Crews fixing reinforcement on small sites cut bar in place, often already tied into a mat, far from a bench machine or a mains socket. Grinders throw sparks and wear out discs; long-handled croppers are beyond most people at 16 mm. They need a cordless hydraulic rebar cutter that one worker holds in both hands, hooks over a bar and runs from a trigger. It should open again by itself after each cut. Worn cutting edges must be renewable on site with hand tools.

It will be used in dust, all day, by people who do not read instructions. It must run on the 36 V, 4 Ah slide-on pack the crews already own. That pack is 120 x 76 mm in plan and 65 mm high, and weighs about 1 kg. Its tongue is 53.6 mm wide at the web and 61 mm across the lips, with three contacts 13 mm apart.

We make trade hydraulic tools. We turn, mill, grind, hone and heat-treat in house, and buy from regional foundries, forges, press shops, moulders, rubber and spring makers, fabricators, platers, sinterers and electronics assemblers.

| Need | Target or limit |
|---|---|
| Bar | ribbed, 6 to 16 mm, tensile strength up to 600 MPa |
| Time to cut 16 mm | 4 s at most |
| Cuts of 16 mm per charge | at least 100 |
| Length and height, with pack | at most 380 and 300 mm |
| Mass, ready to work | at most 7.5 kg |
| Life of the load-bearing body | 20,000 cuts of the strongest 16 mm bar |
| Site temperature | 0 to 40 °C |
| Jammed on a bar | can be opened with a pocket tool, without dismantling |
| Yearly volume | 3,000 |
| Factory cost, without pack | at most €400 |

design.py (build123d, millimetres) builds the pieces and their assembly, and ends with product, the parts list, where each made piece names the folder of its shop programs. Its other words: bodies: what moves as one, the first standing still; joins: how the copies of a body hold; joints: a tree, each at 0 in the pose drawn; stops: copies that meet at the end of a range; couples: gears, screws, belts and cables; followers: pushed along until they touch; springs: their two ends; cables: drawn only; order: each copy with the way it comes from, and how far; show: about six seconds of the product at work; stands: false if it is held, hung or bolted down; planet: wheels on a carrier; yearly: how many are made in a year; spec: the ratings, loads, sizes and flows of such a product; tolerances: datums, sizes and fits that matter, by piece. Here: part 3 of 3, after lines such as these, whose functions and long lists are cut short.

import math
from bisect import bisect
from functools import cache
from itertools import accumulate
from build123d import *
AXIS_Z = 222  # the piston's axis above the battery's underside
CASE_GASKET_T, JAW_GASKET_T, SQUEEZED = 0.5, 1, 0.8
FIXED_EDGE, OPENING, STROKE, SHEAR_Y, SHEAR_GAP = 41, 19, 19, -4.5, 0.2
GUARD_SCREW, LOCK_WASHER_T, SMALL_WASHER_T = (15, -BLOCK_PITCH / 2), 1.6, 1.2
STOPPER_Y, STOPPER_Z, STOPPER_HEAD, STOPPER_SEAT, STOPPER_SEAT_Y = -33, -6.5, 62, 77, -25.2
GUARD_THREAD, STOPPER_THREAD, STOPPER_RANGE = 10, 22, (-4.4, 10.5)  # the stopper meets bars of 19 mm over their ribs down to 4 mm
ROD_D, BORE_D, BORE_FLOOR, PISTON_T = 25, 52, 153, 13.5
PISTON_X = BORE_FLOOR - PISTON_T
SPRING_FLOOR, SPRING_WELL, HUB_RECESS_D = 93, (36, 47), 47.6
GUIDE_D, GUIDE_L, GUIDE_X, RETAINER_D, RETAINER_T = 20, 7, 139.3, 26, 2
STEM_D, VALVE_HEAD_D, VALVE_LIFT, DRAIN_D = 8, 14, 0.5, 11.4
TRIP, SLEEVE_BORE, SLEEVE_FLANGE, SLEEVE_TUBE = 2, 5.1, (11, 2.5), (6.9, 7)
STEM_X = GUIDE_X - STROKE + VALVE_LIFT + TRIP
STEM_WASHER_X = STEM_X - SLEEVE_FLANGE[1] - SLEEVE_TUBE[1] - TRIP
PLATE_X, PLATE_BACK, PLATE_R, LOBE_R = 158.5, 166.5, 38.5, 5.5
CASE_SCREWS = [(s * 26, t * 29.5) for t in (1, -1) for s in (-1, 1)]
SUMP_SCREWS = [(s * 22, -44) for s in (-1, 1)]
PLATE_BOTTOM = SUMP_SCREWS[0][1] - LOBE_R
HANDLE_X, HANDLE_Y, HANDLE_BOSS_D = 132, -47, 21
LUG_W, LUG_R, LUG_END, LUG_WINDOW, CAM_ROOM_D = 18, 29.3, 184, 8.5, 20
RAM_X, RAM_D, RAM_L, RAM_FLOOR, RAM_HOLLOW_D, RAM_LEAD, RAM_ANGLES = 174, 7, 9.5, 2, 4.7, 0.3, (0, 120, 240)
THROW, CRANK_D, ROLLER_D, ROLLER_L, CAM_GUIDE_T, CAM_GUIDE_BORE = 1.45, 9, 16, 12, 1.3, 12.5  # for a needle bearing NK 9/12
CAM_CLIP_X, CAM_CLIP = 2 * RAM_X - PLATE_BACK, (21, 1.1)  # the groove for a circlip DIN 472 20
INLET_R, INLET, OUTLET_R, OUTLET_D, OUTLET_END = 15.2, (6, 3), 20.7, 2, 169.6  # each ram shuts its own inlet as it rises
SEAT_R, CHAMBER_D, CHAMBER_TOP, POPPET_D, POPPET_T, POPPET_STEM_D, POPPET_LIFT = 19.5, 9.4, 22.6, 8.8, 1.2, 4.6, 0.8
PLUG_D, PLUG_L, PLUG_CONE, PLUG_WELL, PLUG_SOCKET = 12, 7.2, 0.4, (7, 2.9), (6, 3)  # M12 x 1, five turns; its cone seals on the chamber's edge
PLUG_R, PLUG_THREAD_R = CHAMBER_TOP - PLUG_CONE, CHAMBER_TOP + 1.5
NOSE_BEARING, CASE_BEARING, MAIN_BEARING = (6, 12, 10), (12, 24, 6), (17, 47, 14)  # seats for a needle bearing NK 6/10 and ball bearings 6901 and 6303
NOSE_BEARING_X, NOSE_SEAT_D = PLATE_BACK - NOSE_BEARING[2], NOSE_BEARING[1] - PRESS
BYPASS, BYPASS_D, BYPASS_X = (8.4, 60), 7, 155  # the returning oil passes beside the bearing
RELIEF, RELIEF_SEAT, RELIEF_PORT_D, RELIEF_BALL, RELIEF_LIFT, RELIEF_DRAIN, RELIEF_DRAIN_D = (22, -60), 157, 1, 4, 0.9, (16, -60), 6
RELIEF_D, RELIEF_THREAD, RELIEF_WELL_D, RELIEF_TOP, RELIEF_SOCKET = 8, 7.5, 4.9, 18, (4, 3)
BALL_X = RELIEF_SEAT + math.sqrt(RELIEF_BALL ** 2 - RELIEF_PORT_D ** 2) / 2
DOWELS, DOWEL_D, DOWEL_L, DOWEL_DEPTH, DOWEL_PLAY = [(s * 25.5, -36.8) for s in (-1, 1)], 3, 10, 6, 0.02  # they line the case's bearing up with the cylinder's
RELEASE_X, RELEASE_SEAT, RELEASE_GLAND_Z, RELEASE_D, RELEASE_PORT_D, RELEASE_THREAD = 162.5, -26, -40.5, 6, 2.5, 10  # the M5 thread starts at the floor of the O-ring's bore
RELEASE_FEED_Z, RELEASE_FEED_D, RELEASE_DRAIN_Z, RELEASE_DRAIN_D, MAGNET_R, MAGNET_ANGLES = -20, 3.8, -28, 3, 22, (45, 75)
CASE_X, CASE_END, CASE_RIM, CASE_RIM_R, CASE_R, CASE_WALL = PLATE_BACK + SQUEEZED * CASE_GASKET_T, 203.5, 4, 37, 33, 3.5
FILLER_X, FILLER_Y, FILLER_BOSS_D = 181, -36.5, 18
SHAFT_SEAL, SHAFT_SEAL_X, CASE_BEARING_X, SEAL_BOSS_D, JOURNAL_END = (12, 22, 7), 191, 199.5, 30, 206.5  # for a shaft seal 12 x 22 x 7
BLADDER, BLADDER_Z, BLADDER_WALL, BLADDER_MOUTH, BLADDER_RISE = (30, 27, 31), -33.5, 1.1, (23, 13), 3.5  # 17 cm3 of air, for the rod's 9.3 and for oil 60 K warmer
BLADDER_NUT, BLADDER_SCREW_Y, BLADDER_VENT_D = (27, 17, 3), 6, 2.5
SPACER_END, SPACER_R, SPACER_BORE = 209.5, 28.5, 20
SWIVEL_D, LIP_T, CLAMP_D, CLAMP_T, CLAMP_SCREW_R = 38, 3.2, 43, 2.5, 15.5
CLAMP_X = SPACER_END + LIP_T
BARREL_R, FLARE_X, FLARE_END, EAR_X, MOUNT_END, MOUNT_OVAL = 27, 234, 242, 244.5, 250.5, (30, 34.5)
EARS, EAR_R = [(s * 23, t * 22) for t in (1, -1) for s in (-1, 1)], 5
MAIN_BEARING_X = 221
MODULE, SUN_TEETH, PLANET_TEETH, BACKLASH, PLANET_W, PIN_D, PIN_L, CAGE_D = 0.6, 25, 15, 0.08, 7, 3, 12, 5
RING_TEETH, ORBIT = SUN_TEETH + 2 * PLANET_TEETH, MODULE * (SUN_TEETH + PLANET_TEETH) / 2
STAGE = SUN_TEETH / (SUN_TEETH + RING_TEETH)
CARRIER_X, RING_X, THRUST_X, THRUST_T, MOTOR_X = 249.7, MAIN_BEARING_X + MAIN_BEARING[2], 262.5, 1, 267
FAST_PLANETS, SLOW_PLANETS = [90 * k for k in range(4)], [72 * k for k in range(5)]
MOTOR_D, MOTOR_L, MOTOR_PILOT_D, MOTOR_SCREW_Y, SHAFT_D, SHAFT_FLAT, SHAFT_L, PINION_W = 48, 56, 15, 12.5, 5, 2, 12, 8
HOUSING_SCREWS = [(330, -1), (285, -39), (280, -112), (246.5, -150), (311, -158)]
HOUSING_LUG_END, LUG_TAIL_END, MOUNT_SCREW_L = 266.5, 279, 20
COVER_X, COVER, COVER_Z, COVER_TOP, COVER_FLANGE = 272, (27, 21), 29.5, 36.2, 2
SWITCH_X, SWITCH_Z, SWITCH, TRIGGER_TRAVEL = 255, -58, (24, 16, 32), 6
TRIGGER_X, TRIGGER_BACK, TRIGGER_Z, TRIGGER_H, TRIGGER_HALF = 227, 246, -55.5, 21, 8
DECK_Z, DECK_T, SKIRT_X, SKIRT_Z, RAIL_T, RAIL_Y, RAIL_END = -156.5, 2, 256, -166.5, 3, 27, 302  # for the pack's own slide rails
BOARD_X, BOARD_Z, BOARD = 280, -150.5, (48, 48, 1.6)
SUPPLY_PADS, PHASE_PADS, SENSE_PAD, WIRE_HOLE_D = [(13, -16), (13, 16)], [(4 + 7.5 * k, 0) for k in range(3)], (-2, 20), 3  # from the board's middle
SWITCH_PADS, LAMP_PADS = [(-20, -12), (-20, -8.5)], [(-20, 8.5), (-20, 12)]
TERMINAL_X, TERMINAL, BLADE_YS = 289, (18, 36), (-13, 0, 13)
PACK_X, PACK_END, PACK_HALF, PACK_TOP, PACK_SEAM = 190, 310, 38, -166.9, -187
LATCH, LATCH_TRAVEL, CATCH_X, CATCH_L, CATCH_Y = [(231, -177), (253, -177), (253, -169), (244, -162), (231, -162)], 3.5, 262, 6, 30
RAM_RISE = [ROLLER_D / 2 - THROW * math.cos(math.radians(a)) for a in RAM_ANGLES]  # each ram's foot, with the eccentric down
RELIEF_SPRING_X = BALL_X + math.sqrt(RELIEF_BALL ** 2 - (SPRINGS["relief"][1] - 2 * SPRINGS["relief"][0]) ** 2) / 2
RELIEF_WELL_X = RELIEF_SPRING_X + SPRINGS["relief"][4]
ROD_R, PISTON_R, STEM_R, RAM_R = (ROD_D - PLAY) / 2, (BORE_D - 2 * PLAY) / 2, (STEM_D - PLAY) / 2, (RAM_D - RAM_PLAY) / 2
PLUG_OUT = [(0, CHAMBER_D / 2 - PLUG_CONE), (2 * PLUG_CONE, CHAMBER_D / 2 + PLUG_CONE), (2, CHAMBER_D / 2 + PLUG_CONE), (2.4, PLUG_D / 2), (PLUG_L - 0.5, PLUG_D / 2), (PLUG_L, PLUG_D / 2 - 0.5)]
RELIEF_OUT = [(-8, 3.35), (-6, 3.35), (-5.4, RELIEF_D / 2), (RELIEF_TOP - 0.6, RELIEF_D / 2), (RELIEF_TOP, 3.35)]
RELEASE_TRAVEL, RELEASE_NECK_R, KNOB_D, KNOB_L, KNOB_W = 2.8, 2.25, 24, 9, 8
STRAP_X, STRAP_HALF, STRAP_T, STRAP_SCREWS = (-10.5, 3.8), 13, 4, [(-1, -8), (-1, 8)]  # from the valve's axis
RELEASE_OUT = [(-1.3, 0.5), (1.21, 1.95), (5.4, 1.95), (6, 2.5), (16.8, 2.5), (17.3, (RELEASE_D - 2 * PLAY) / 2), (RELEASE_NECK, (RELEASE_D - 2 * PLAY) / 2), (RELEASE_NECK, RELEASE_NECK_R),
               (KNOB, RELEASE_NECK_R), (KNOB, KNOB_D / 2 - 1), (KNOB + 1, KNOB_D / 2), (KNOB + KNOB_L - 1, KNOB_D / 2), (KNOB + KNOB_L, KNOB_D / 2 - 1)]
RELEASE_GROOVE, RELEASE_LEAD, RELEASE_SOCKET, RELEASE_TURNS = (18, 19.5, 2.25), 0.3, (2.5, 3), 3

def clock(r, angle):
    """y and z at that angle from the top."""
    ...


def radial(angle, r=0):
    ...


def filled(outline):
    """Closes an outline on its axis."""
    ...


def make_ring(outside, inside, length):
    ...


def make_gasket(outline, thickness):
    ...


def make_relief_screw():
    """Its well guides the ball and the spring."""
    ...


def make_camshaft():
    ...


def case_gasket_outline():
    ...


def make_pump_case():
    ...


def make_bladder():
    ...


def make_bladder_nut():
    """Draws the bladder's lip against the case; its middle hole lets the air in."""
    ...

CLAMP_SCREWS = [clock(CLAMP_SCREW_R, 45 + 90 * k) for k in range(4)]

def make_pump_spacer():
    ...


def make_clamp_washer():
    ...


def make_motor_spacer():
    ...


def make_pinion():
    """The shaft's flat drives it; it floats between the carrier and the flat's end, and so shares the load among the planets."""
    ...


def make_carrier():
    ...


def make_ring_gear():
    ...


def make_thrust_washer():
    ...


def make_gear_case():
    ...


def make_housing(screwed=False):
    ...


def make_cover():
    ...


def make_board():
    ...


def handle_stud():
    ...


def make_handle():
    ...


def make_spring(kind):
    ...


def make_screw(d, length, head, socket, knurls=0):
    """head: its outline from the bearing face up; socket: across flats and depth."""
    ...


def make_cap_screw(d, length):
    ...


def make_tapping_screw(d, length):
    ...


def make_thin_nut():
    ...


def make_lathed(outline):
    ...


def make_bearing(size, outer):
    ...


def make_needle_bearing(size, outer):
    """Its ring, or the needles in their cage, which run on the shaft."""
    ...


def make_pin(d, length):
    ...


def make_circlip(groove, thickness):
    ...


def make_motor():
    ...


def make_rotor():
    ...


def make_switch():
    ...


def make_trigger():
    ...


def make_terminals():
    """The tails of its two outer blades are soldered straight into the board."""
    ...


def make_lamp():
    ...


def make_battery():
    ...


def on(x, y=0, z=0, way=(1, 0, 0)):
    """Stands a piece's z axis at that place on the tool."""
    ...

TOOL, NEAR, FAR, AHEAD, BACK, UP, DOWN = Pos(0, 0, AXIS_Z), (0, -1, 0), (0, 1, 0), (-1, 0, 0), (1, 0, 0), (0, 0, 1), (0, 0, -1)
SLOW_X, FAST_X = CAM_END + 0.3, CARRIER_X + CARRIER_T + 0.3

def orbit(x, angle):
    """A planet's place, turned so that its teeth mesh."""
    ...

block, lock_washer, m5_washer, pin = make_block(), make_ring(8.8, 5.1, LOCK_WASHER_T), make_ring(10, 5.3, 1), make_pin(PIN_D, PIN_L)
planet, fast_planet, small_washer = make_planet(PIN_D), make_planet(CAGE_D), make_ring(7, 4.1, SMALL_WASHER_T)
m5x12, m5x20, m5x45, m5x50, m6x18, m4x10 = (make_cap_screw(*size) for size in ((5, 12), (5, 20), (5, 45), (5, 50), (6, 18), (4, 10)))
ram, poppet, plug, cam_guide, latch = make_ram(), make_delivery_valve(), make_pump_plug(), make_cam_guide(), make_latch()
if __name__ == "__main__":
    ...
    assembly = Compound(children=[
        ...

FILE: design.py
        *[on(RELEASE_X + x, y, PLATE_BOTTOM - STRAP_T + 0.1, DOWN) * make_screw(3, 10, [(-1.8, 1.55), (0, 3.35)], (2, 1.1)) for x, y in STRAP_SCREWS],  # Strap screw
        *[on(PLATE_BACK, *clock(MAGNET_R, a)) * make_lathed(filled([(0, 5), (3, 5)])) for a in MAGNET_ANGLES],  # Magnet

        on(BALL_X, *clock(*RELIEF)) * Sphere(RELIEF_BALL / 2),  # Relief ball-1
        on(RELIEF_SPRING_X, *clock(*RELIEF)) * make_spring("relief"),  # Relief spring-1
        on(PLATE_BACK, *clock(*RELIEF)) * make_relief_screw(),  # Relief screw-1
        on(PLATE_BACK, *clock(*RELIEF)) * make_thin_nut(),  # Relief nut-1
        *[on(PLATE_BACK - DOWEL_DEPTH, y, z) * make_pin(DOWEL_D, DOWEL_L) for y, z in DOWELS],  # Case dowel
        on(NOSE_BEARING_X) * make_needle_bearing(NOSE_BEARING, True),  # Nose bearing-1
        on(NOSE_BEARING_X) * make_needle_bearing(NOSE_BEARING, False),  # Nose bearing inner-1

        *[on(x) * cam_guide for x in (PLATE_BACK, CAM_CLIP_X - CAM_GUIDE_T)],  # Bearing guide
        on(RAM_X - ROLLER_L / 2, 0, -THROW) * make_needle_bearing((CRANK_D, ROLLER_D, ROLLER_L), True),  # Needle bearing-1
        on(RAM_X - ROLLER_L / 2, 0, -THROW) * make_needle_bearing((CRANK_D, ROLLER_D, ROLLER_L), False),  # Needle cage-1
        on(CAM_CLIP_X) * make_circlip(CAM_CLIP[0], 1),  # Pump circlip-1

        on((PLATE_BACK + CASE_X - CASE_GASKET_T) / 2) * make_gasket(case_gasket_outline(), CASE_GASKET_T),  # Case gasket-1
        TOOL * make_pump_case(),  # Pump case-1
        on(SHAFT_SEAL_X + SHAFT_SEAL[2], way=AHEAD) * make_lathed([(0, 10.7), (0.7, 11), (6.3, 11), (7, 10.7), (7, 9.6), (2, 9.6), (2, 8.1), (6.6, 8.1), (6.6, 7.6), (5, 5.95), (2, 7.4), (0, 7.5)]),  # Shaft seal-1
        on(CASE_BEARING_X) * make_bearing(CASE_BEARING, True),  # Case bearing-1
        on(CASE_BEARING_X) * make_bearing(CASE_BEARING, False),  # Case bearing inner-1
        on(CASE_END - CASE_WALL + 0.1, 0, BLADDER_Z, AHEAD) * make_bladder(),  # Air bladder-1
        on(CASE_END - CASE_WALL - 0.9, 0, BLADDER_Z, AHEAD) * make_bladder_nut(),  # Bladder nut-1
        *[on(CASE_END, y, BLADDER_Z) * make_tapping_screw(3, 12) for y in (-BLADDER_SCREW_Y, BLADDER_SCREW_Y)],  # Bladder screw
        on(FILLER_X, FILLER_Y, 0, NEAR) * make_ring(16, 10.7, 1.5),  # Sealing washer-1
        on(FILLER_X, FILLER_Y - 1.5, 0, NEAR) * make_screw(10, 8, [(0, 8.75), (0.8, 8.75), (2.2, 8), (3.6, 6.8), (4.7, 5.3), (5.5, 3.8)], (6, 3.5)),  # Oil plug-1
        TOOL * make_pump_spacer(),  # Pump spacer-1
        *[on(SPACER_END, y, z) * m5_washer for y, z in CASE_SCREWS],  # Washer
        *[on(CASE_END, y, z) * m5_washer for y, z in SUMP_SCREWS],  # Washer
        *[on(SPACER_END + 1, y, z) * m5x50 for y, z in CASE_SCREWS],  # Case screw
        *[on(CASE_END + 1, y, z) * m5x45 for y, z in SUMP_SCREWS],  # Sump screw
        TOOL * make_motor_spacer(),  # Motor spacer-1
        on(CLAMP_X) * make_clamp_washer(),  # Retaining washer-1
        *[on(CLAMP_X + CLAMP_T, y, z) * small_washer for y, z in CLAMP_SCREWS],  # Neck washer
        *[on(CLAMP_X + CLAMP_T + SMALL_WASHER_T, y, z) * m4x10 for y, z in CLAMP_SCREWS],  # Neck screw
        on(MAIN_BEARING_X) * make_bearing(MAIN_BEARING, True),  # Main bearing-1
        on(MAIN_BEARING_X) * make_bearing(MAIN_BEARING, False),  # Main bearing inner-1
        TOOL * make_camshaft(),  # Camshaft-1
        *[orbit(SLOW_X + PLANET_W - PIN_L, a) * pin for a in SLOW_PLANETS],  # Planet pin
        *[orbit(FAST_X + PLANET_W - PIN_L, a) * pin for a in FAST_PLANETS],  # Planet pin
        *[orbit(SLOW_X, a) * planet for a in SLOW_PLANETS],  # Planet
        *[orbit(FAST_X, a) * make_ring(CAGE_D, PIN_D, PLANET_W) for a in FAST_PLANETS],  # Planet needles
        *[orbit(FAST_X, a) * fast_planet for a in FAST_PLANETS],  # Fast planet
        on(CARRIER_X) * make_carrier(),  # Carrier-1
        on(RING_X) * make_ring_gear(),  # Ring gear-1
        on(FAST_X) * make_pinion(),  # Pinion-1
        on(THRUST_X) * make_thrust_washer(),  # Thrust washer-1
        TOOL * make_gear_case(),  # Gear case-1
        *[on(THRUST_X + THRUST_T + 0.1, y, 0, AHEAD) * make_screw(3, 8, [(-1.8, 1.55), (0, 3.35)], (2, 1.1)) for y in (-MOTOR_SCREW_Y, MOTOR_SCREW_Y)],  # Motor screw
        on(MOTOR_X) * make_motor(),  # Motor-1
        on(MOTOR_X) * make_rotor(),  # Rotor-1
        TOOL * make_housing(),  # Left housing-1
        TOOL * make_housing(True),  # Right housing-1
        *[on(x, 3, z, FAR) * make_tapping_screw(3, 16) for x, z in HOUSING_SCREWS],  # Housing screw
        *[on(EAR_X, y, z, AHEAD) * small_washer for y, z in EARS],  # Mount washer
        *[on(EAR_X - SMALL_WASHER_T, y, z, AHEAD) * make_cap_screw(4, MOUNT_SCREW_L) for y, z in EARS],  # Mount screw
        on(COVER_X, 0, COVER_Z, UP) * make_cover(),  # Top cover-1
        TOOL * make_switch(),  # Switch-1
        TOOL * make_trigger(),  # Trigger-1
        on(BOARD_X, 0, BOARD_Z, UP) * make_board(),  # Controller board-1
        TOOL * make_terminals(),  # Terminal block-1
        TOOL * make_lamp(),  # Work lamp-1
        TOOL * make_battery(),  # Battery-1
        TOOL * latch,  # Left latch-1
        TOOL * latch.mirror(Plane.XZ),  # Right latch-1
        on(HANDLE_X, HANDLE_Y, 0, NEAR) * make_handle(),  # Side handle-1
        on(HANDLE_X, HANDLE_Y, 0, NEAR) * handle_stud(),  # Handle stud-1
    ])


def copies(name, first, last=None):
    """copies("Pin", 3) are Pin-1 to Pin-3; copies("Pin", 4, 6) are Pin-4 to Pin-6."""
    return [f"{name}-{k}" for k in (range(first, last + 1) if last else range(1, first + 1))]


def at(x, y=0, z=0):
    return [x, y, z + AXIS_Z]


def made(folder, material, finish, **more):
    return {"folder": folder, "material": material, "finish": finish, **more}


def unit(name, material, finish, grams, **more):
    return {"bought": name, "material": material, "finish": finish, "grams": grams, **more}


def thread(male, d, pitch, start, end):
    return {"male": male, "d": d, "pitch": pitch, "from": list(start), "to": list(end)}


def put(names, way, travel, **more):
    return {"put": [n if n[0] == "@" or n[-1].isdigit() else n + "-1" for n in ([names] if isinstance(names, str) else names)], "from": list(way), "travel": travel, **more}


def group(name, first, *steps):
    return {"group": name, "steps": [{"put": [first + "-1"]}, *steps]}


def joint(name, kind, on_body, moves, place, axis, span=None, **more):
    return {"name": name, "type": kind, "on": on_body, "moves": moves, "at": place, "axis": list(axis), **({"range": span} if span else {}), **more}


def lead(d, colour, *points):
    return {"d": d, "finish": colour + " rubber", "through": [["frame", at(*p), list(way)] for p, way in points]}


def oil(inlet, outlet, opened):
    return {"of": "oil", "bar": CUT_BAR, "in": inlet, "out": outlet, "open": opened, "shut": dict.fromkeys(opened, 0), "bore": 0.5}


def pad(place, top=True):
    return BOARD_X + place[0], place[1], BOARD_Z + BOARD[2] * top


ALLOY, CASE_STEEL, FREE_STEEL, NYLON, BLACK, BRIGHT = "alloy steel 42CrMo4", "case-hardening steel 16MnCr5", "free-cutting steel 11SMnPb30", "PA6-GF30", "blackened steel", "bright steel"
MOTOR, PACK = "brushless DC motor 36 V 1000 W, 28000 rpm, 48 x 56, with fan", "lithium-ion slide battery pack 36 V 4 Ah with fuse, protection circuit, thermistor and latches"
SWITCH_NAME, NEEDLES, NOSE_NEEDLES = "power tool trigger switch, DC 36 V, 12 N", "needle bearing NK 9/12, 9 x 16 x 12", "needle bearing NK 6/10, 6 x 12 x 10"
OUTWARD = [(0, *clock(1, a)) for a in RAM_ANGLES]
PLANETS = [(f"planet {k + 1}", "camshaft" if k < 5 else "carrier", a) for k, a in enumerate(SLOW_PLANETS + FAST_PLANETS)]
PLANET_COPIES = copies("Planet", 5) + copies("Fast planet", 4)
CUT_BAR, CUT_FORCE, CAM_TURN = 520, 110000, 360 / STAGE ** 2

product = {
    "name": "Cordless hydraulic rebar cutter",
    "yearly": 3000,
    "stands": False,  # held in both hands, and laid on its side
    "pieces": {
        "Jaw housing": made("jaw", ALLOY, BLACK),
        # The cylinder's forging, and the bar and sheet of plugs, sleeve, release valve, release strap and retaining washer, come quenched and tempered to 30 HRC
        "Cylinder": made("cylinder", ALLOY, BLACK, threads=[*[thread(False, PLUG_D, 1, radial(a, PLUG_THREAD_R).origin, radial(a, LUG_R).origin) for a in RAM_ANGLES],
                                                            thread(False, 5, 0.8, (RELEASE_X, 0, RELEASE_GLAND_Z), (RELEASE_X, 0, RELEASE_GLAND_Z + RELEASE_THREAD)),
                                                            thread(False, RELIEF_D, 1, (PLATE_BACK, *clock(*RELIEF)), (PLATE_BACK - RELIEF_THREAD, *clock(*RELIEF)))]),
        "Cutter block": made("block", "tool steel O1", BRIGHT),
        "Guard": made("guard", "steel DC01", "zinc steel"),
        "Piston": made("piston", ALLOY, BRIGHT),
        "Return valve": made("return_valve", ALLOY, BRIGHT),
        "Trip sleeve": made("trip_sleeve", ALLOY, BRIGHT),
        "Valve guide": made("valve_guide", FREE_STEEL, BRIGHT),
        "Guide retainer": made("retainer", FREE_STEEL, BRIGHT),
        "Pump ram": made("ram", "bearing steel 100Cr6", BRIGHT),
        "Delivery valve": made("delivery_valve", "bearing steel 100Cr6", BRIGHT),
        "Pump plug": made("pump_plug", ALLOY, BRIGHT, threads=[thread(True, PLUG_D, 1, (0, 0, PLUG_OUT[2][0]), (0, 0, PLUG_L))]),
        "Release valve": made("release_valve", ALLOY, BLACK, threads=[thread(True, 5, 0.8, (0, 0, RELEASE_OUT[2][0]), (0, 0, RELEASE_OUT[4][0] - 1.2))]),
        "Release strap": made("release_strap", ALLOY, BLACK),
        "Relief screw": made("relief_screw", FREE_STEEL, BRIGHT, threads=[thread(True, RELIEF_D, 1, (0, 0, RELIEF_OUT[1][0]), (0, 0, RELIEF_TOP))]),
        "Bearing guide": made("bearing_guide", FREE_STEEL, BRIGHT),
        "Camshaft": made("camshaft", CASE_STEEL, BRIGHT),
        "Cylinder gasket": made("cylinder_gasket", "rubber NBR", "black rubber"),
        "Case gasket": made("case_gasket", "rubber NBR", "black rubber"),  # nitrile with fibres in it, which bears the screws without a stop
        "Pump case": made("pump_case", "aluminium A380", "silver paint"),
        "Air bladder": made("bladder", "rubber NBR", "black rubber"),
        "Bladder nut": made("bladder_nut", NYLON, "black plastic"),
        "Pump spacer": made("pump_spacer", "aluminium A380", "silver paint"),
        "Motor spacer": made("motor_spacer", "aluminium A380", "silver paint"),
        "Retaining washer": made("retaining_washer", ALLOY, "zinc steel"),
        "Planet": made("planet", "sintered steel", BRIGHT),
        "Fast planet": made("fast_planet", "sintered steel", BRIGHT),
        "Pinion": made("pinion", "sintered steel", BRIGHT),
        "Carrier": made("carrier", "sintered steel", BRIGHT),
        "Ring gear": made("ring_gear", "sintered steel", BRIGHT),
        "Thrust washer": made("thrust_washer", "spring steel", BRIGHT),
        "Gear case": made("gear_case", NYLON, "black plastic"),
        "Left housing": made("left_housing", NYLON, "#1f7a4d plastic"),
        "Right housing": made("right_housing", NYLON, "#1f7a4d plastic"),
        "Top cover": made("top_cover", NYLON, "black plastic"),
        "Side handle": made("side_handle", NYLON, "black plastic"),
        "Controller board": made("board", "FR4", "green"),
        **{name: made(name.lower().replace(" ", "_"), "spring steel", BRIGHT) for name in ("Return spring", "Stopper spring", "Trip spring", "Valve spring", "Top ram spring", "Side ram spring", "Relief spring")},
        # Cap screws are class 12.9; flange, case, sump and strap screws, pump plugs and relief nut are set with threadlocker, the relief nut with 5 N m and the oil plug with 8 N m only
        **{name: {"bought": size} for name, size in {
            "Flange screw": "ISO4762 M6x18", "Long block screw": "ISO4762 M5x20", "Short block screw": "ISO4762 M5x12", "Guard screw": "ISO4762 M5x12", "Case screw": "ISO4762 M5x50",
            "Sump screw": "ISO4762 M5x45", "Neck screw": "ISO4762 M4x10", "Motor screw": "ISO10642 M3x8", "Strap screw": "ISO10642 M3x10", "Stopper bolt": "ISO4017 M10x30", "Handle stud": "ISO4017 M10x16", "Oil plug": "ISO7380 M10x8",
            "Housing screw": "TAPPING 3x16", "Bladder screw": "TAPPING 3x12", "Washer": "ISO7089 M5", "Valve nut": "ISO7040 M5", "Relief nut": "ISO4035 M8x1", "Magnet": "MAGNET 10x3", "Relief ball": "BALL 4",
            "Case bearing": "BEARING 6901", "Case bearing inner": "BEARING 6901"}.items()},
        **{name: {"bought": "ORING " + size, "material": "rubber NBR"} for name, size in {"Piston seal": "45.7x3.5", "Guide seal": "15.8x2.4", "Stem seal": "8.5x1.5", "Release seal": "4.5x1"}.items()},
        "Lock washer": unit("spring lock washer M5, DIN 7980, square section, 5.1 x 8.8 x 1.6", "spring steel", BLACK, 0.5),
        **{name: unit("spring lock washer M4, DIN 7980, square section, 4.1 x 7 x 1.2", "spring steel", BLACK, 0.2) for name in ("Mount washer", "Neck washer")},
        "Mount screw": unit(f"thread-forming screw for plastics 4 x {MOUNT_SCREW_L}, cylinder head with hex socket 3", "steel", BLACK, 2.4, threads=[thread(True, 4, -1.8, (0, 0, 0), (0, 0, -MOUNT_SCREW_L))]),
        "Sealing washer": unit("bonded seal M10, 10.7 x 16 x 1.5, nitrile, 400 bar", "zinc steel", "zinc steel", 1),
        "Rod seal": unit("hydraulic rod seal 25 x 33 x 5, polyurethane u-cup, 400 bar", "TPU", "blue", 1.8),
        "Shaft seal": unit("rotary shaft seal 12 x 22 x 7, type A, nbr", "rubber", "black rubber", 4.1),
        "Backup ring": unit("split backup ring P46, 46 x 52 x 1.25", "PTFE", "white plastic", 1.2, flexible=True),
        "Guide backup ring": unit("split backup ring P16, 16 x 20 x 1.25", "PTFE", "white plastic", 0.3, flexible=True),
        "Stem backup ring": unit("split backup ring P8, 8 x 11 x 1.25", "PTFE", "white plastic", 0.1, flexible=True),
        "Stem slipper": unit("slipper ring of a low-friction rod seal, 8 x 8.6 x 2.5", "PTFE", "white plastic", 0.1),
        "Piston key": unit("parallel key DIN6885 A 6 x 6 x 25, steel C45", "steel C45", BRIGHT, 6.7),
        "Piston circlip": unit("bore circlip DIN 472 26 x 1.2, groove 27.2 x 1.3", "spring steel", BLACK, 1.9, flexible=True),
        "Pump circlip": unit("bore circlip DIN 472 20 x 1, groove 21 x 1.1", "spring steel", BLACK, 0.9, flexible=True),
        "Disc spring": unit("disc spring DIN 2093 C, 16 x 8.2 x 0.4, 154 N", "spring steel 51CrV4", BLACK, 0.5, flexible=True),
        "Planet pin": unit("hardened dowel pin 3 m6 x 12, steel, ISO 8734", "hardened steel, 60 HRC", BRIGHT, 0.7),
        "Planet needles": unit("needle roller and cage assembly K 3 x 5 x 7", "bearing steel 100Cr6", BRIGHT, 0.3),
        "Case dowel": unit("hardened dowel pin 3 m6 x 10, steel, ISO 8734", "hardened steel, 60 HRC", BRIGHT, 0.55),
        "Nose bearing": unit(NOSE_NEEDLES, "bearing steel 100Cr6", BRIGHT, 3.6),
        "Nose bearing inner": unit(NOSE_NEEDLES, "bearing steel 100Cr6", BRIGHT, 1.5),
        "Main bearing": unit("ball bearing 6303 ZZ, 17 x 47 x 14", "bearing steel 100Cr6", BRIGHT, 80),
        "Main bearing inner": unit("ball bearing 6303 ZZ, 17 x 47 x 14", "bearing steel 100Cr6", BRIGHT, 33),
        "Needle bearing": unit(NEEDLES, "bearing steel 100Cr6", BRIGHT, 7.5),
        "Needle cage": unit(NEEDLES, "bearing steel 100Cr6", BRIGHT, 2.8),
        "Motor": unit(MOTOR, "steel", BLACK, 290, threads=[thread(False, 3, 0.5, (x, 0, 0), (x, 0, 6)) for x in (-MOTOR_SCREW_Y, MOTOR_SCREW_Y)]),
        "Rotor": unit(MOTOR, "steel", BRIGHT, 120),
        "Switch": unit(SWITCH_NAME, "pa6", "black plastic", 22),
        "Trigger": unit(SWITCH_NAME, "pa6", "black plastic", 6),
        "Terminal block": unit("terminal block for slide battery packs, 3 blades, 40 A, with tinned solder tails", "pa6", "black plastic", 9),
        "Work lamp": unit("LED work lamp module, white, 20 mA", "PC", "clear", 3),
        "Battery": unit(PACK, "PC-ABS", "#2a2a2c plastic", 980),
        "Left latch": unit(PACK, "PC-ABS", "#555558 plastic", 5),
        "Right latch": unit(PACK, "PC-ABS", "#555558 plastic", 5)},
    # The rams seal by their fit alone: ground to h5, in bores honed to H5
    "tolerances": {"Pump ram": {"features": [{"at": [RAM_R, 0, RAM_L / 2], "size": "h5", "ra": 0.2}]},
                   "Cylinder": {"features": [{"at": list(radial(a, SEAT_R - 1).origin), "d": RAM_D, "size": "H5", "ra": 0.2} for a in RAM_ANGLES]}},

    "bodies": {
        "frame": ["Cylinder-1"],
        "piston": ["Piston-1", "Piston key-1", "Backup ring-1", "Piston seal-1", "Valve guide-1", "Guide seal-1", "Stem seal-1", "Guide retainer-1", "Piston circlip-1", "Cutter block-2",
                   "Guide backup ring-1", "Stem backup ring-1", "Stem slipper-1", *copies("Short block screw", 2), *copies("Lock washer", 4, 5)],
        "return valve": ["Return valve-1", "Disc spring-1", "Washer-1", "Valve nut-1"], "trip sleeve": ["Trip sleeve-1"],
        "camshaft": ["Camshaft-1", "Nose bearing inner-1", "Case bearing inner-1", "Main bearing inner-1", "Needle cage-1", *copies("Planet pin", 5)],
        "carrier": ["Carrier-1", *copies("Planet pin", 6, 9), *copies("Planet needles", 4)],
        "rotor": ["Rotor-1", "Pinion-1"], "roller": ["Needle bearing-1"], "trigger": ["Trigger-1"], "stopper": ["Stopper bolt-1"], "release": ["Release valve-1", "Release seal-1"],
        "relief": ["Relief ball-1"], "battery": ["Battery-1"], "left latch": ["Left latch-1"], "right latch": ["Right latch-1"],
        **{name: [copy] for (name, _, _), copy in zip(PLANETS, PLANET_COPIES)},
        **{f"ram {k}": [f"Pump ram-{k}"] for k in (1, 2, 3)}, **{f"valve {k}": [f"Delivery valve-{k}"] for k in (1, 2, 3)}},
    "joins": [
        # Ball bearings and shaft seal are drawn at their nominal sizes, and grip by their fits (N7, and k5 in the main bearing)
        ["Nose bearing-1", "Cylinder-1", "press"], ["Case bearing-1", "Pump case-1", "press"], ["Main bearing-1", "Motor spacer-1", "press"], ["Shaft seal-1", "Pump case-1", "press"],
        ["Main bearing inner-1", "Camshaft-1", "press"], *[[dowel, "Cylinder-1", "press"] for dowel in copies("Case dowel", 2)],
        *[[f"Planet pin-{k}", "Camshaft-1" if k < 6 else "Carrier-1", "press"] for k in range(1, 10)],
        ["Terminal block-1", "Controller board-1", "solder"], ["Pump circlip-1", "Cylinder-1", "snap"], ["Side handle-1", "Handle stud-1", "overmould"], *[[m, "Cylinder-1", "magnet"] for m in copies("Magnet", 2)]],

    "joints": [
        joint("trigger", "slide", "frame", "trigger", at(SWITCH_X, 0, TRIGGER_Z), BACK, [0, TRIGGER_TRAVEL]),
        joint("motor", "hinge", "frame", "rotor", at(MOTOR_X), BACK),
        joint("camshaft", "hinge", "frame", "camshaft", at(MAIN_BEARING_X), BACK),
        joint("carrier", "hinge", "frame", "carrier", at(CARRIER_X - 4), BACK),
        *[joint(name, "hinge", body, name, at(SLOW_X if body == "camshaft" else FAST_X, *clock(ORBIT, a - 90)), BACK) for name, body, a in PLANETS],
        joint("roller", "hinge", "camshaft", "roller", at(RAM_X, 0, -THROW), BACK),
        *[joint(f"ram {k + 1}", "slide", "frame", f"ram {k + 1}", at(*radial(a, INLET_R).origin), OUTWARD[k], [ROLLER_D / 2 - THROW - RAM_RISE[k], ROLLER_D / 2 + THROW - RAM_RISE[k]]) for k, a in enumerate(RAM_ANGLES)],
        *[joint(f"valve {k + 1}", "slide", "frame", f"valve {k + 1}", at(*radial(a, SEAT_R).origin), OUTWARD[k], [0, POPPET_LIFT], holds_by="load") for k, a in enumerate(RAM_ANGLES)],
        joint("relief", "slide", "frame", "relief", at(BALL_X, *clock(*RELIEF)), BACK, [0, RELIEF_LIFT], holds_by="load"),
        joint("stroke", "slide", "frame", "piston", at(PISTON_X), AHEAD, [0, STROKE], holds_by="load"),
        joint("return valve", "slide", "piston", "return valve", at(GUIDE_X), BACK, [0, STROKE - VALVE_LIFT], holds_by="load"),
        joint("trip sleeve", "slide", "return valve", "trip sleeve", at(STEM_X), AHEAD, [0, TRIP]),
        joint("release", "screw", "frame", "release", at(RELEASE_X, 0, PLATE_BOTTOM), DOWN, [0, 360 * RELEASE_TRAVEL / 0.8], pitch=0.8),
        # The stopper has no end stop: turned on past its working range, it leaves its thread
        joint("stopper", "screw", "frame", "stopper", at(STOPPER_SEAT, STOPPER_Y, STOPPER_Z), AHEAD, [360 * mm / 1.5 for mm in STOPPER_RANGE], pitch=1.5, holds_by=["Stopper spring-1", "Stopper bolt-1"]),
        joint("battery", "slide", "frame", "battery", at(TERMINAL_X, 0, SKIRT_Z), AHEAD, [0, 50], comes_out=True, after={"left latch": LATCH_TRAVEL, "right latch": LATCH_TRAVEL}, holds_by=["Left latch-1", "Left housing-1"]),
        joint("left latch", "slide", "battery", "left latch", at(242, -PACK_HALF, -168), FAR, [0, LATCH_TRAVEL]),
        joint("right latch", "slide", "battery", "right latch", at(242, PACK_HALF, -168), NEAR, [0, LATCH_TRAVEL])],
    "stops": [{"joint": "stroke", "at": STROKE, "between": ["Piston-1", "Jaw housing-1"]}, {"joint": "stroke", "at": 0, "between": ["Piston-1", "Cylinder-1"]},
              {"joint": "release", "at": 360 * RELEASE_TRAVEL / 0.8, "between": ["Release valve-1", "Release strap-1"]}],
    "couples": [
        {"follows": "carrier", "drive": "motor", "ratio": STAGE, "between": ["Fast planet-1", "Pinion-1"], "planet": True},
        {"follows": "camshaft", "drive": "carrier", "ratio": STAGE, "between": ["Planet-1", "Carrier-1"], "planet": True},
        *[{"follows": name, "drive": "carrier" if k < 5 else "motor", "ratio": -SUN_TEETH / PLANET_TEETH * (1 - STAGE), "between": [PLANET_COPIES[k], "Carrier-1" if k < 5 else "Pinion-1"], "planet": True} for k, (name, _, _) in enumerate(PLANETS)]],
    "followers": [*[{"joint": f"ram {k}", "between": [f"Pump ram-{k}", "Needle bearing-1"], "toward": -1} for k in (1, 2, 3)],
                  {"joint": "return valve", "between": ["Return valve-1", "Cylinder-1"], "toward": 1},  # pushed by oil, and only on the way out: on the way home it stays open
                  {"joint": "trip sleeve", "between": ["Trip sleeve-1", "Valve guide-1"], "toward": -1}],
    "springs": [
        {"copy": "Return spring-1", "from": ["frame", at(SPRING_FLOOR)], "to": ["piston", at(PISTON_X)]},
        {"copy": "Trip spring-1", "from": ["return valve", at(STEM_WASHER_X)], "to": ["trip sleeve", at(STEM_X - SLEEVE_FLANGE[1])]},
        {"copy": "Relief spring-1", "from": ["relief", at(RELIEF_SPRING_X, *clock(*RELIEF))], "to": ["frame", at(RELIEF_WELL_X, *clock(*RELIEF))]},
        {"copy": "Stopper spring-1", "from": ["stopper", at(STOPPER_HEAD, STOPPER_Y, STOPPER_Z)], "to": ["frame", at(STOPPER_SEAT, STOPPER_Y, STOPPER_Z)]},
        *[{"copy": name, "from": [f"ram {k + 1}", at(*radial(a, RAM_RISE[k] + RAM_FLOOR).origin)], "to": [f"valve {k + 1}", at(*radial(a, SEAT_R).origin)]}
          for k, (a, name) in enumerate(zip(RAM_ANGLES, ["Top ram spring-1", *copies("Side ram spring", 2)]))],
        *[{"copy": f"Valve spring-{k + 1}", "from": [f"valve {k + 1}", at(*radial(a, SEAT_R + POPPET_T).origin)], "to": ["frame", at(*radial(a, PLUG_R + PLUG_WELL[1]).origin)]} for k, a in enumerate(RAM_ANGLES)]],
    "cables": [
        lead(1, "white", ((TERMINAL_X - 6, 0, DECK_Z + DECK_T + 1.3), (-0.5, 1, 0.3)), (pad(SENSE_PAD, False), (0, 1, 0.5))),
        *[lead(3, colour, (pad(p), UP), ((291, y, -112), UP), ((284.2, y, -72), UP), ((284.5, y, -56), UP), ((294, y, -38), (0.5, 0, 1)), ((300, y, -MOTOR_D / 2), UP)) for colour, y, p in zip(("blue", "yellow", "white"), (-4, 0, 4), PHASE_PADS)],
        *[lead(1.2, "black", (pad(p), UP), ((270, y, -130), UP), ((268, y, -105), UP), ((262, y, SWITCH_Z - SWITCH[2] / 2), UP)) for y, p in zip((-3, 3), SWITCH_PADS)],
        *[lead(1, colour, (pad(p), UP), ((250, y, -143.5), AHEAD), ((239.5, y, -144.5), AHEAD)) for colour, y, p in zip(("red", "black"), (3, 6), LAMP_PADS)]],
    "order": [
        {"put": ["Cylinder-1"]},
        put(["Nose bearing", "Nose bearing inner"], BACK, 25), put("Bearing guide-1", BACK, 20), put(["Needle bearing", "Needle cage"], BACK, 20), put("Bearing guide-2", BACK, 10), put("Pump circlip", BACK, 6),
        *[put(name, way, 25) for k, way in enumerate(OUTWARD, 1) for name in (f"Pump ram-{k}", f"Side ram spring-{k - 1}" if k > 1 else "Top ram spring-1", f"Delivery valve-{k}", f"Valve spring-{k}", f"Pump plug-{k}")],
        group("release", "Release valve", put("Release seal", UP, 22)), put("@release", DOWN, 30), put("Release strap", AHEAD, 20), put(copies("Strap screw", 2), DOWN, 15), put(copies("Magnet", 2), BACK, 20),
        put("Relief ball", BACK, 30), put("Relief spring", BACK, 30), put("Relief screw", BACK, 30), put("Relief nut", BACK, 20), put(copies("Case dowel", 2), BACK, 10),
        group("guide", "Valve guide", put("Guide backup ring", AHEAD, 8), put("Guide seal", AHEAD, 8), put("Stem backup ring", BACK, 5), put("Stem seal", BACK, 5), put("Stem slipper", BACK, 5)),
        group("valve", "Return valve", put("Disc spring", AHEAD, 50), put("Guide retainer", AHEAD, 50), put("@guide", AHEAD, 50),
              put("Trip sleeve", AHEAD, 22), put("Trip spring", AHEAD, 20), put("Washer-1", AHEAD, 12), put("Valve nut", AHEAD, 12)),
        group("piston", "Piston", put("@valve", BACK, 55), put("Piston circlip", BACK, 8), put("Backup ring", BACK, 14), put("Piston seal", BACK, 12), put("Piston key", DOWN, 25)),
        put("@piston", AHEAD, 40), put("Return spring", AHEAD, 85), put("Cylinder gasket", AHEAD, 65),
        group("jaw", "Jaw housing", put("Rod seal", BACK, 40)), put("@jaw", AHEAD, 65), put(copies("Flange screw", 13), AHEAD, 20),  # the rod seal is folded to enter its groove
        group("bladder", "Air bladder", put("Bladder nut", BACK, 12)),
        group("case", "Pump case", put("Shaft seal", BACK, 15), put(["Case bearing", "Case bearing inner"], BACK, 8), put("@bladder", AHEAD, 36), put(copies("Bladder screw", 2), BACK, 14)),
        put("Case gasket", BACK, 20), put("@case", BACK, 20), put("Pump spacer", BACK, 10), put(copies("Washer", 2, 7), BACK, 10), put(copies("Case screw", 4) + copies("Sump screw", 2), BACK, 52),
        put("Motor spacer", BACK, 10), put("Retaining washer", BACK, 40), put(copies("Neck washer", 4), BACK, 40), put(copies("Neck screw", 4), BACK, 48),
        group("camshaft", "Camshaft", put(["Main bearing", "Main bearing inner"], AHEAD, 78), put(copies("Planet pin", 5), BACK, 14)), put("@camshaft", BACK, 92),
        put("Ring gear", BACK, 20), put(copies("Planet", 5), BACK, 25),
        group("carrier", "Carrier", put(copies("Planet pin", 6, 9), BACK, 10)), put("@carrier", BACK, 25),
        put(copies("Planet needles", 4), BACK, 12), put(copies("Fast planet", 4), BACK, 12), put("Thrust washer", BACK, 5),
        group("motor", "Gear case", put(["Motor", "Rotor"], BACK, 20), put(copies("Motor screw", 2), AHEAD, 22), put("Pinion", AHEAD, 15)), put("@motor", BACK, 16),
        group("board", "Controller board", put("Terminal block", DOWN, 8)),
        put("Left housing", NEAR, 40), put(["Switch", "Trigger"], FAR, 20), put("@board", FAR, 30), put("Work lamp", FAR, 15), put("Top cover", FAR, 25),
        put("Right housing", FAR, 40), put(copies("Housing screw", len(HOUSING_SCREWS)), FAR, 50),
        *[{"put": [f"{name}-{k}"], "path": [[-back, 0, 0], [0, 2 * y, 0]]} for k, (y, z) in enumerate(EARS, 1) for name, back in (("Mount washer", 12), ("Mount screw", MOUNT_SCREW_L + 0.3))],
        put("Stopper spring", NEAR, 20), put("Stopper bolt", AHEAD, 32),
        put("Cutter block-2", UP, 30), put(copies("Lock washer", 4, 5), FAR, 15), put(copies("Short block screw", 2), FAR, 15),
        put("Cutter block-1", UP, 30), put("Guard", UP, 40), put(copies("Lock washer", 3), NEAR, 10), put([*copies("Long block screw", 2), "Guard screw-1"], NEAR, 20),
        put("Sealing washer", NEAR, 5), put("Oil plug", NEAR, 12),
        group("handle", "Handle stud", put("Side handle", NEAR, 20)), put("@handle", NEAR, 15),
        put(["Battery", "Left latch", "Right latch"], AHEAD, 90)],
    "show": [{"move": {"stopper": 360}, "seconds": 0.8}, {"move": {"trigger": TRIGGER_TRAVEL}, "seconds": 0.3}, {"light": True, "seconds": 0.2},
             {"move": {"motor": CAM_TURN, "stroke": STROKE}, "seconds": 3, "steady": True}, {"move": {"trigger": 0}, "seconds": 0.3}, {"move": {"stroke": 0}, "seconds": 1.4}],
    "spec": {"size": [340, None, 264], "grams": 5800, "volts": 36, "watts": 1000,
             "work": [{"drive": "stroke", "by": "fluid", "out": "stroke", "travel": STROKE, "newtons": CUT_FORCE}],
             "loads": [{"in": "Cylinder-1", "bar": CUT_BAR}, {"on": "Cutter block-1", "newtons": CUT_FORCE, "way": list(AHEAD), "at": at(FIXED_EDGE, SHEAR_Y - 2, -4)}],
             "flows": [oil(at(RAM_X - 2.9, 0, SEAT_R - 1.5), at(BORE_FLOOR + 2, 0, OUTLET_R), {"valve 1": POPPET_LIFT}),
                       oil(at(BORE_FLOOR - 1.5, 0, VALVE_HEAD_D / 2 + 2), at(PLATE_BACK - 1, *clock(BYPASS[0] + 2, BYPASS[1])), {"stroke": STROKE, "return valve": 0}),
                       oil(at(BORE_FLOOR + 1, *clock(*RELIEF)), at(PLATE_BACK - 1, *clock(*RELIEF_DRAIN)), {"relief": RELIEF_LIFT}),
                       oil(at(BORE_FLOOR + 2, 0, RELEASE_FEED_Z), at(PLATE_BACK - 0.5, 0, RELEASE_DRAIN_Z), {"release": 360 * RELEASE_TURNS})]},
}
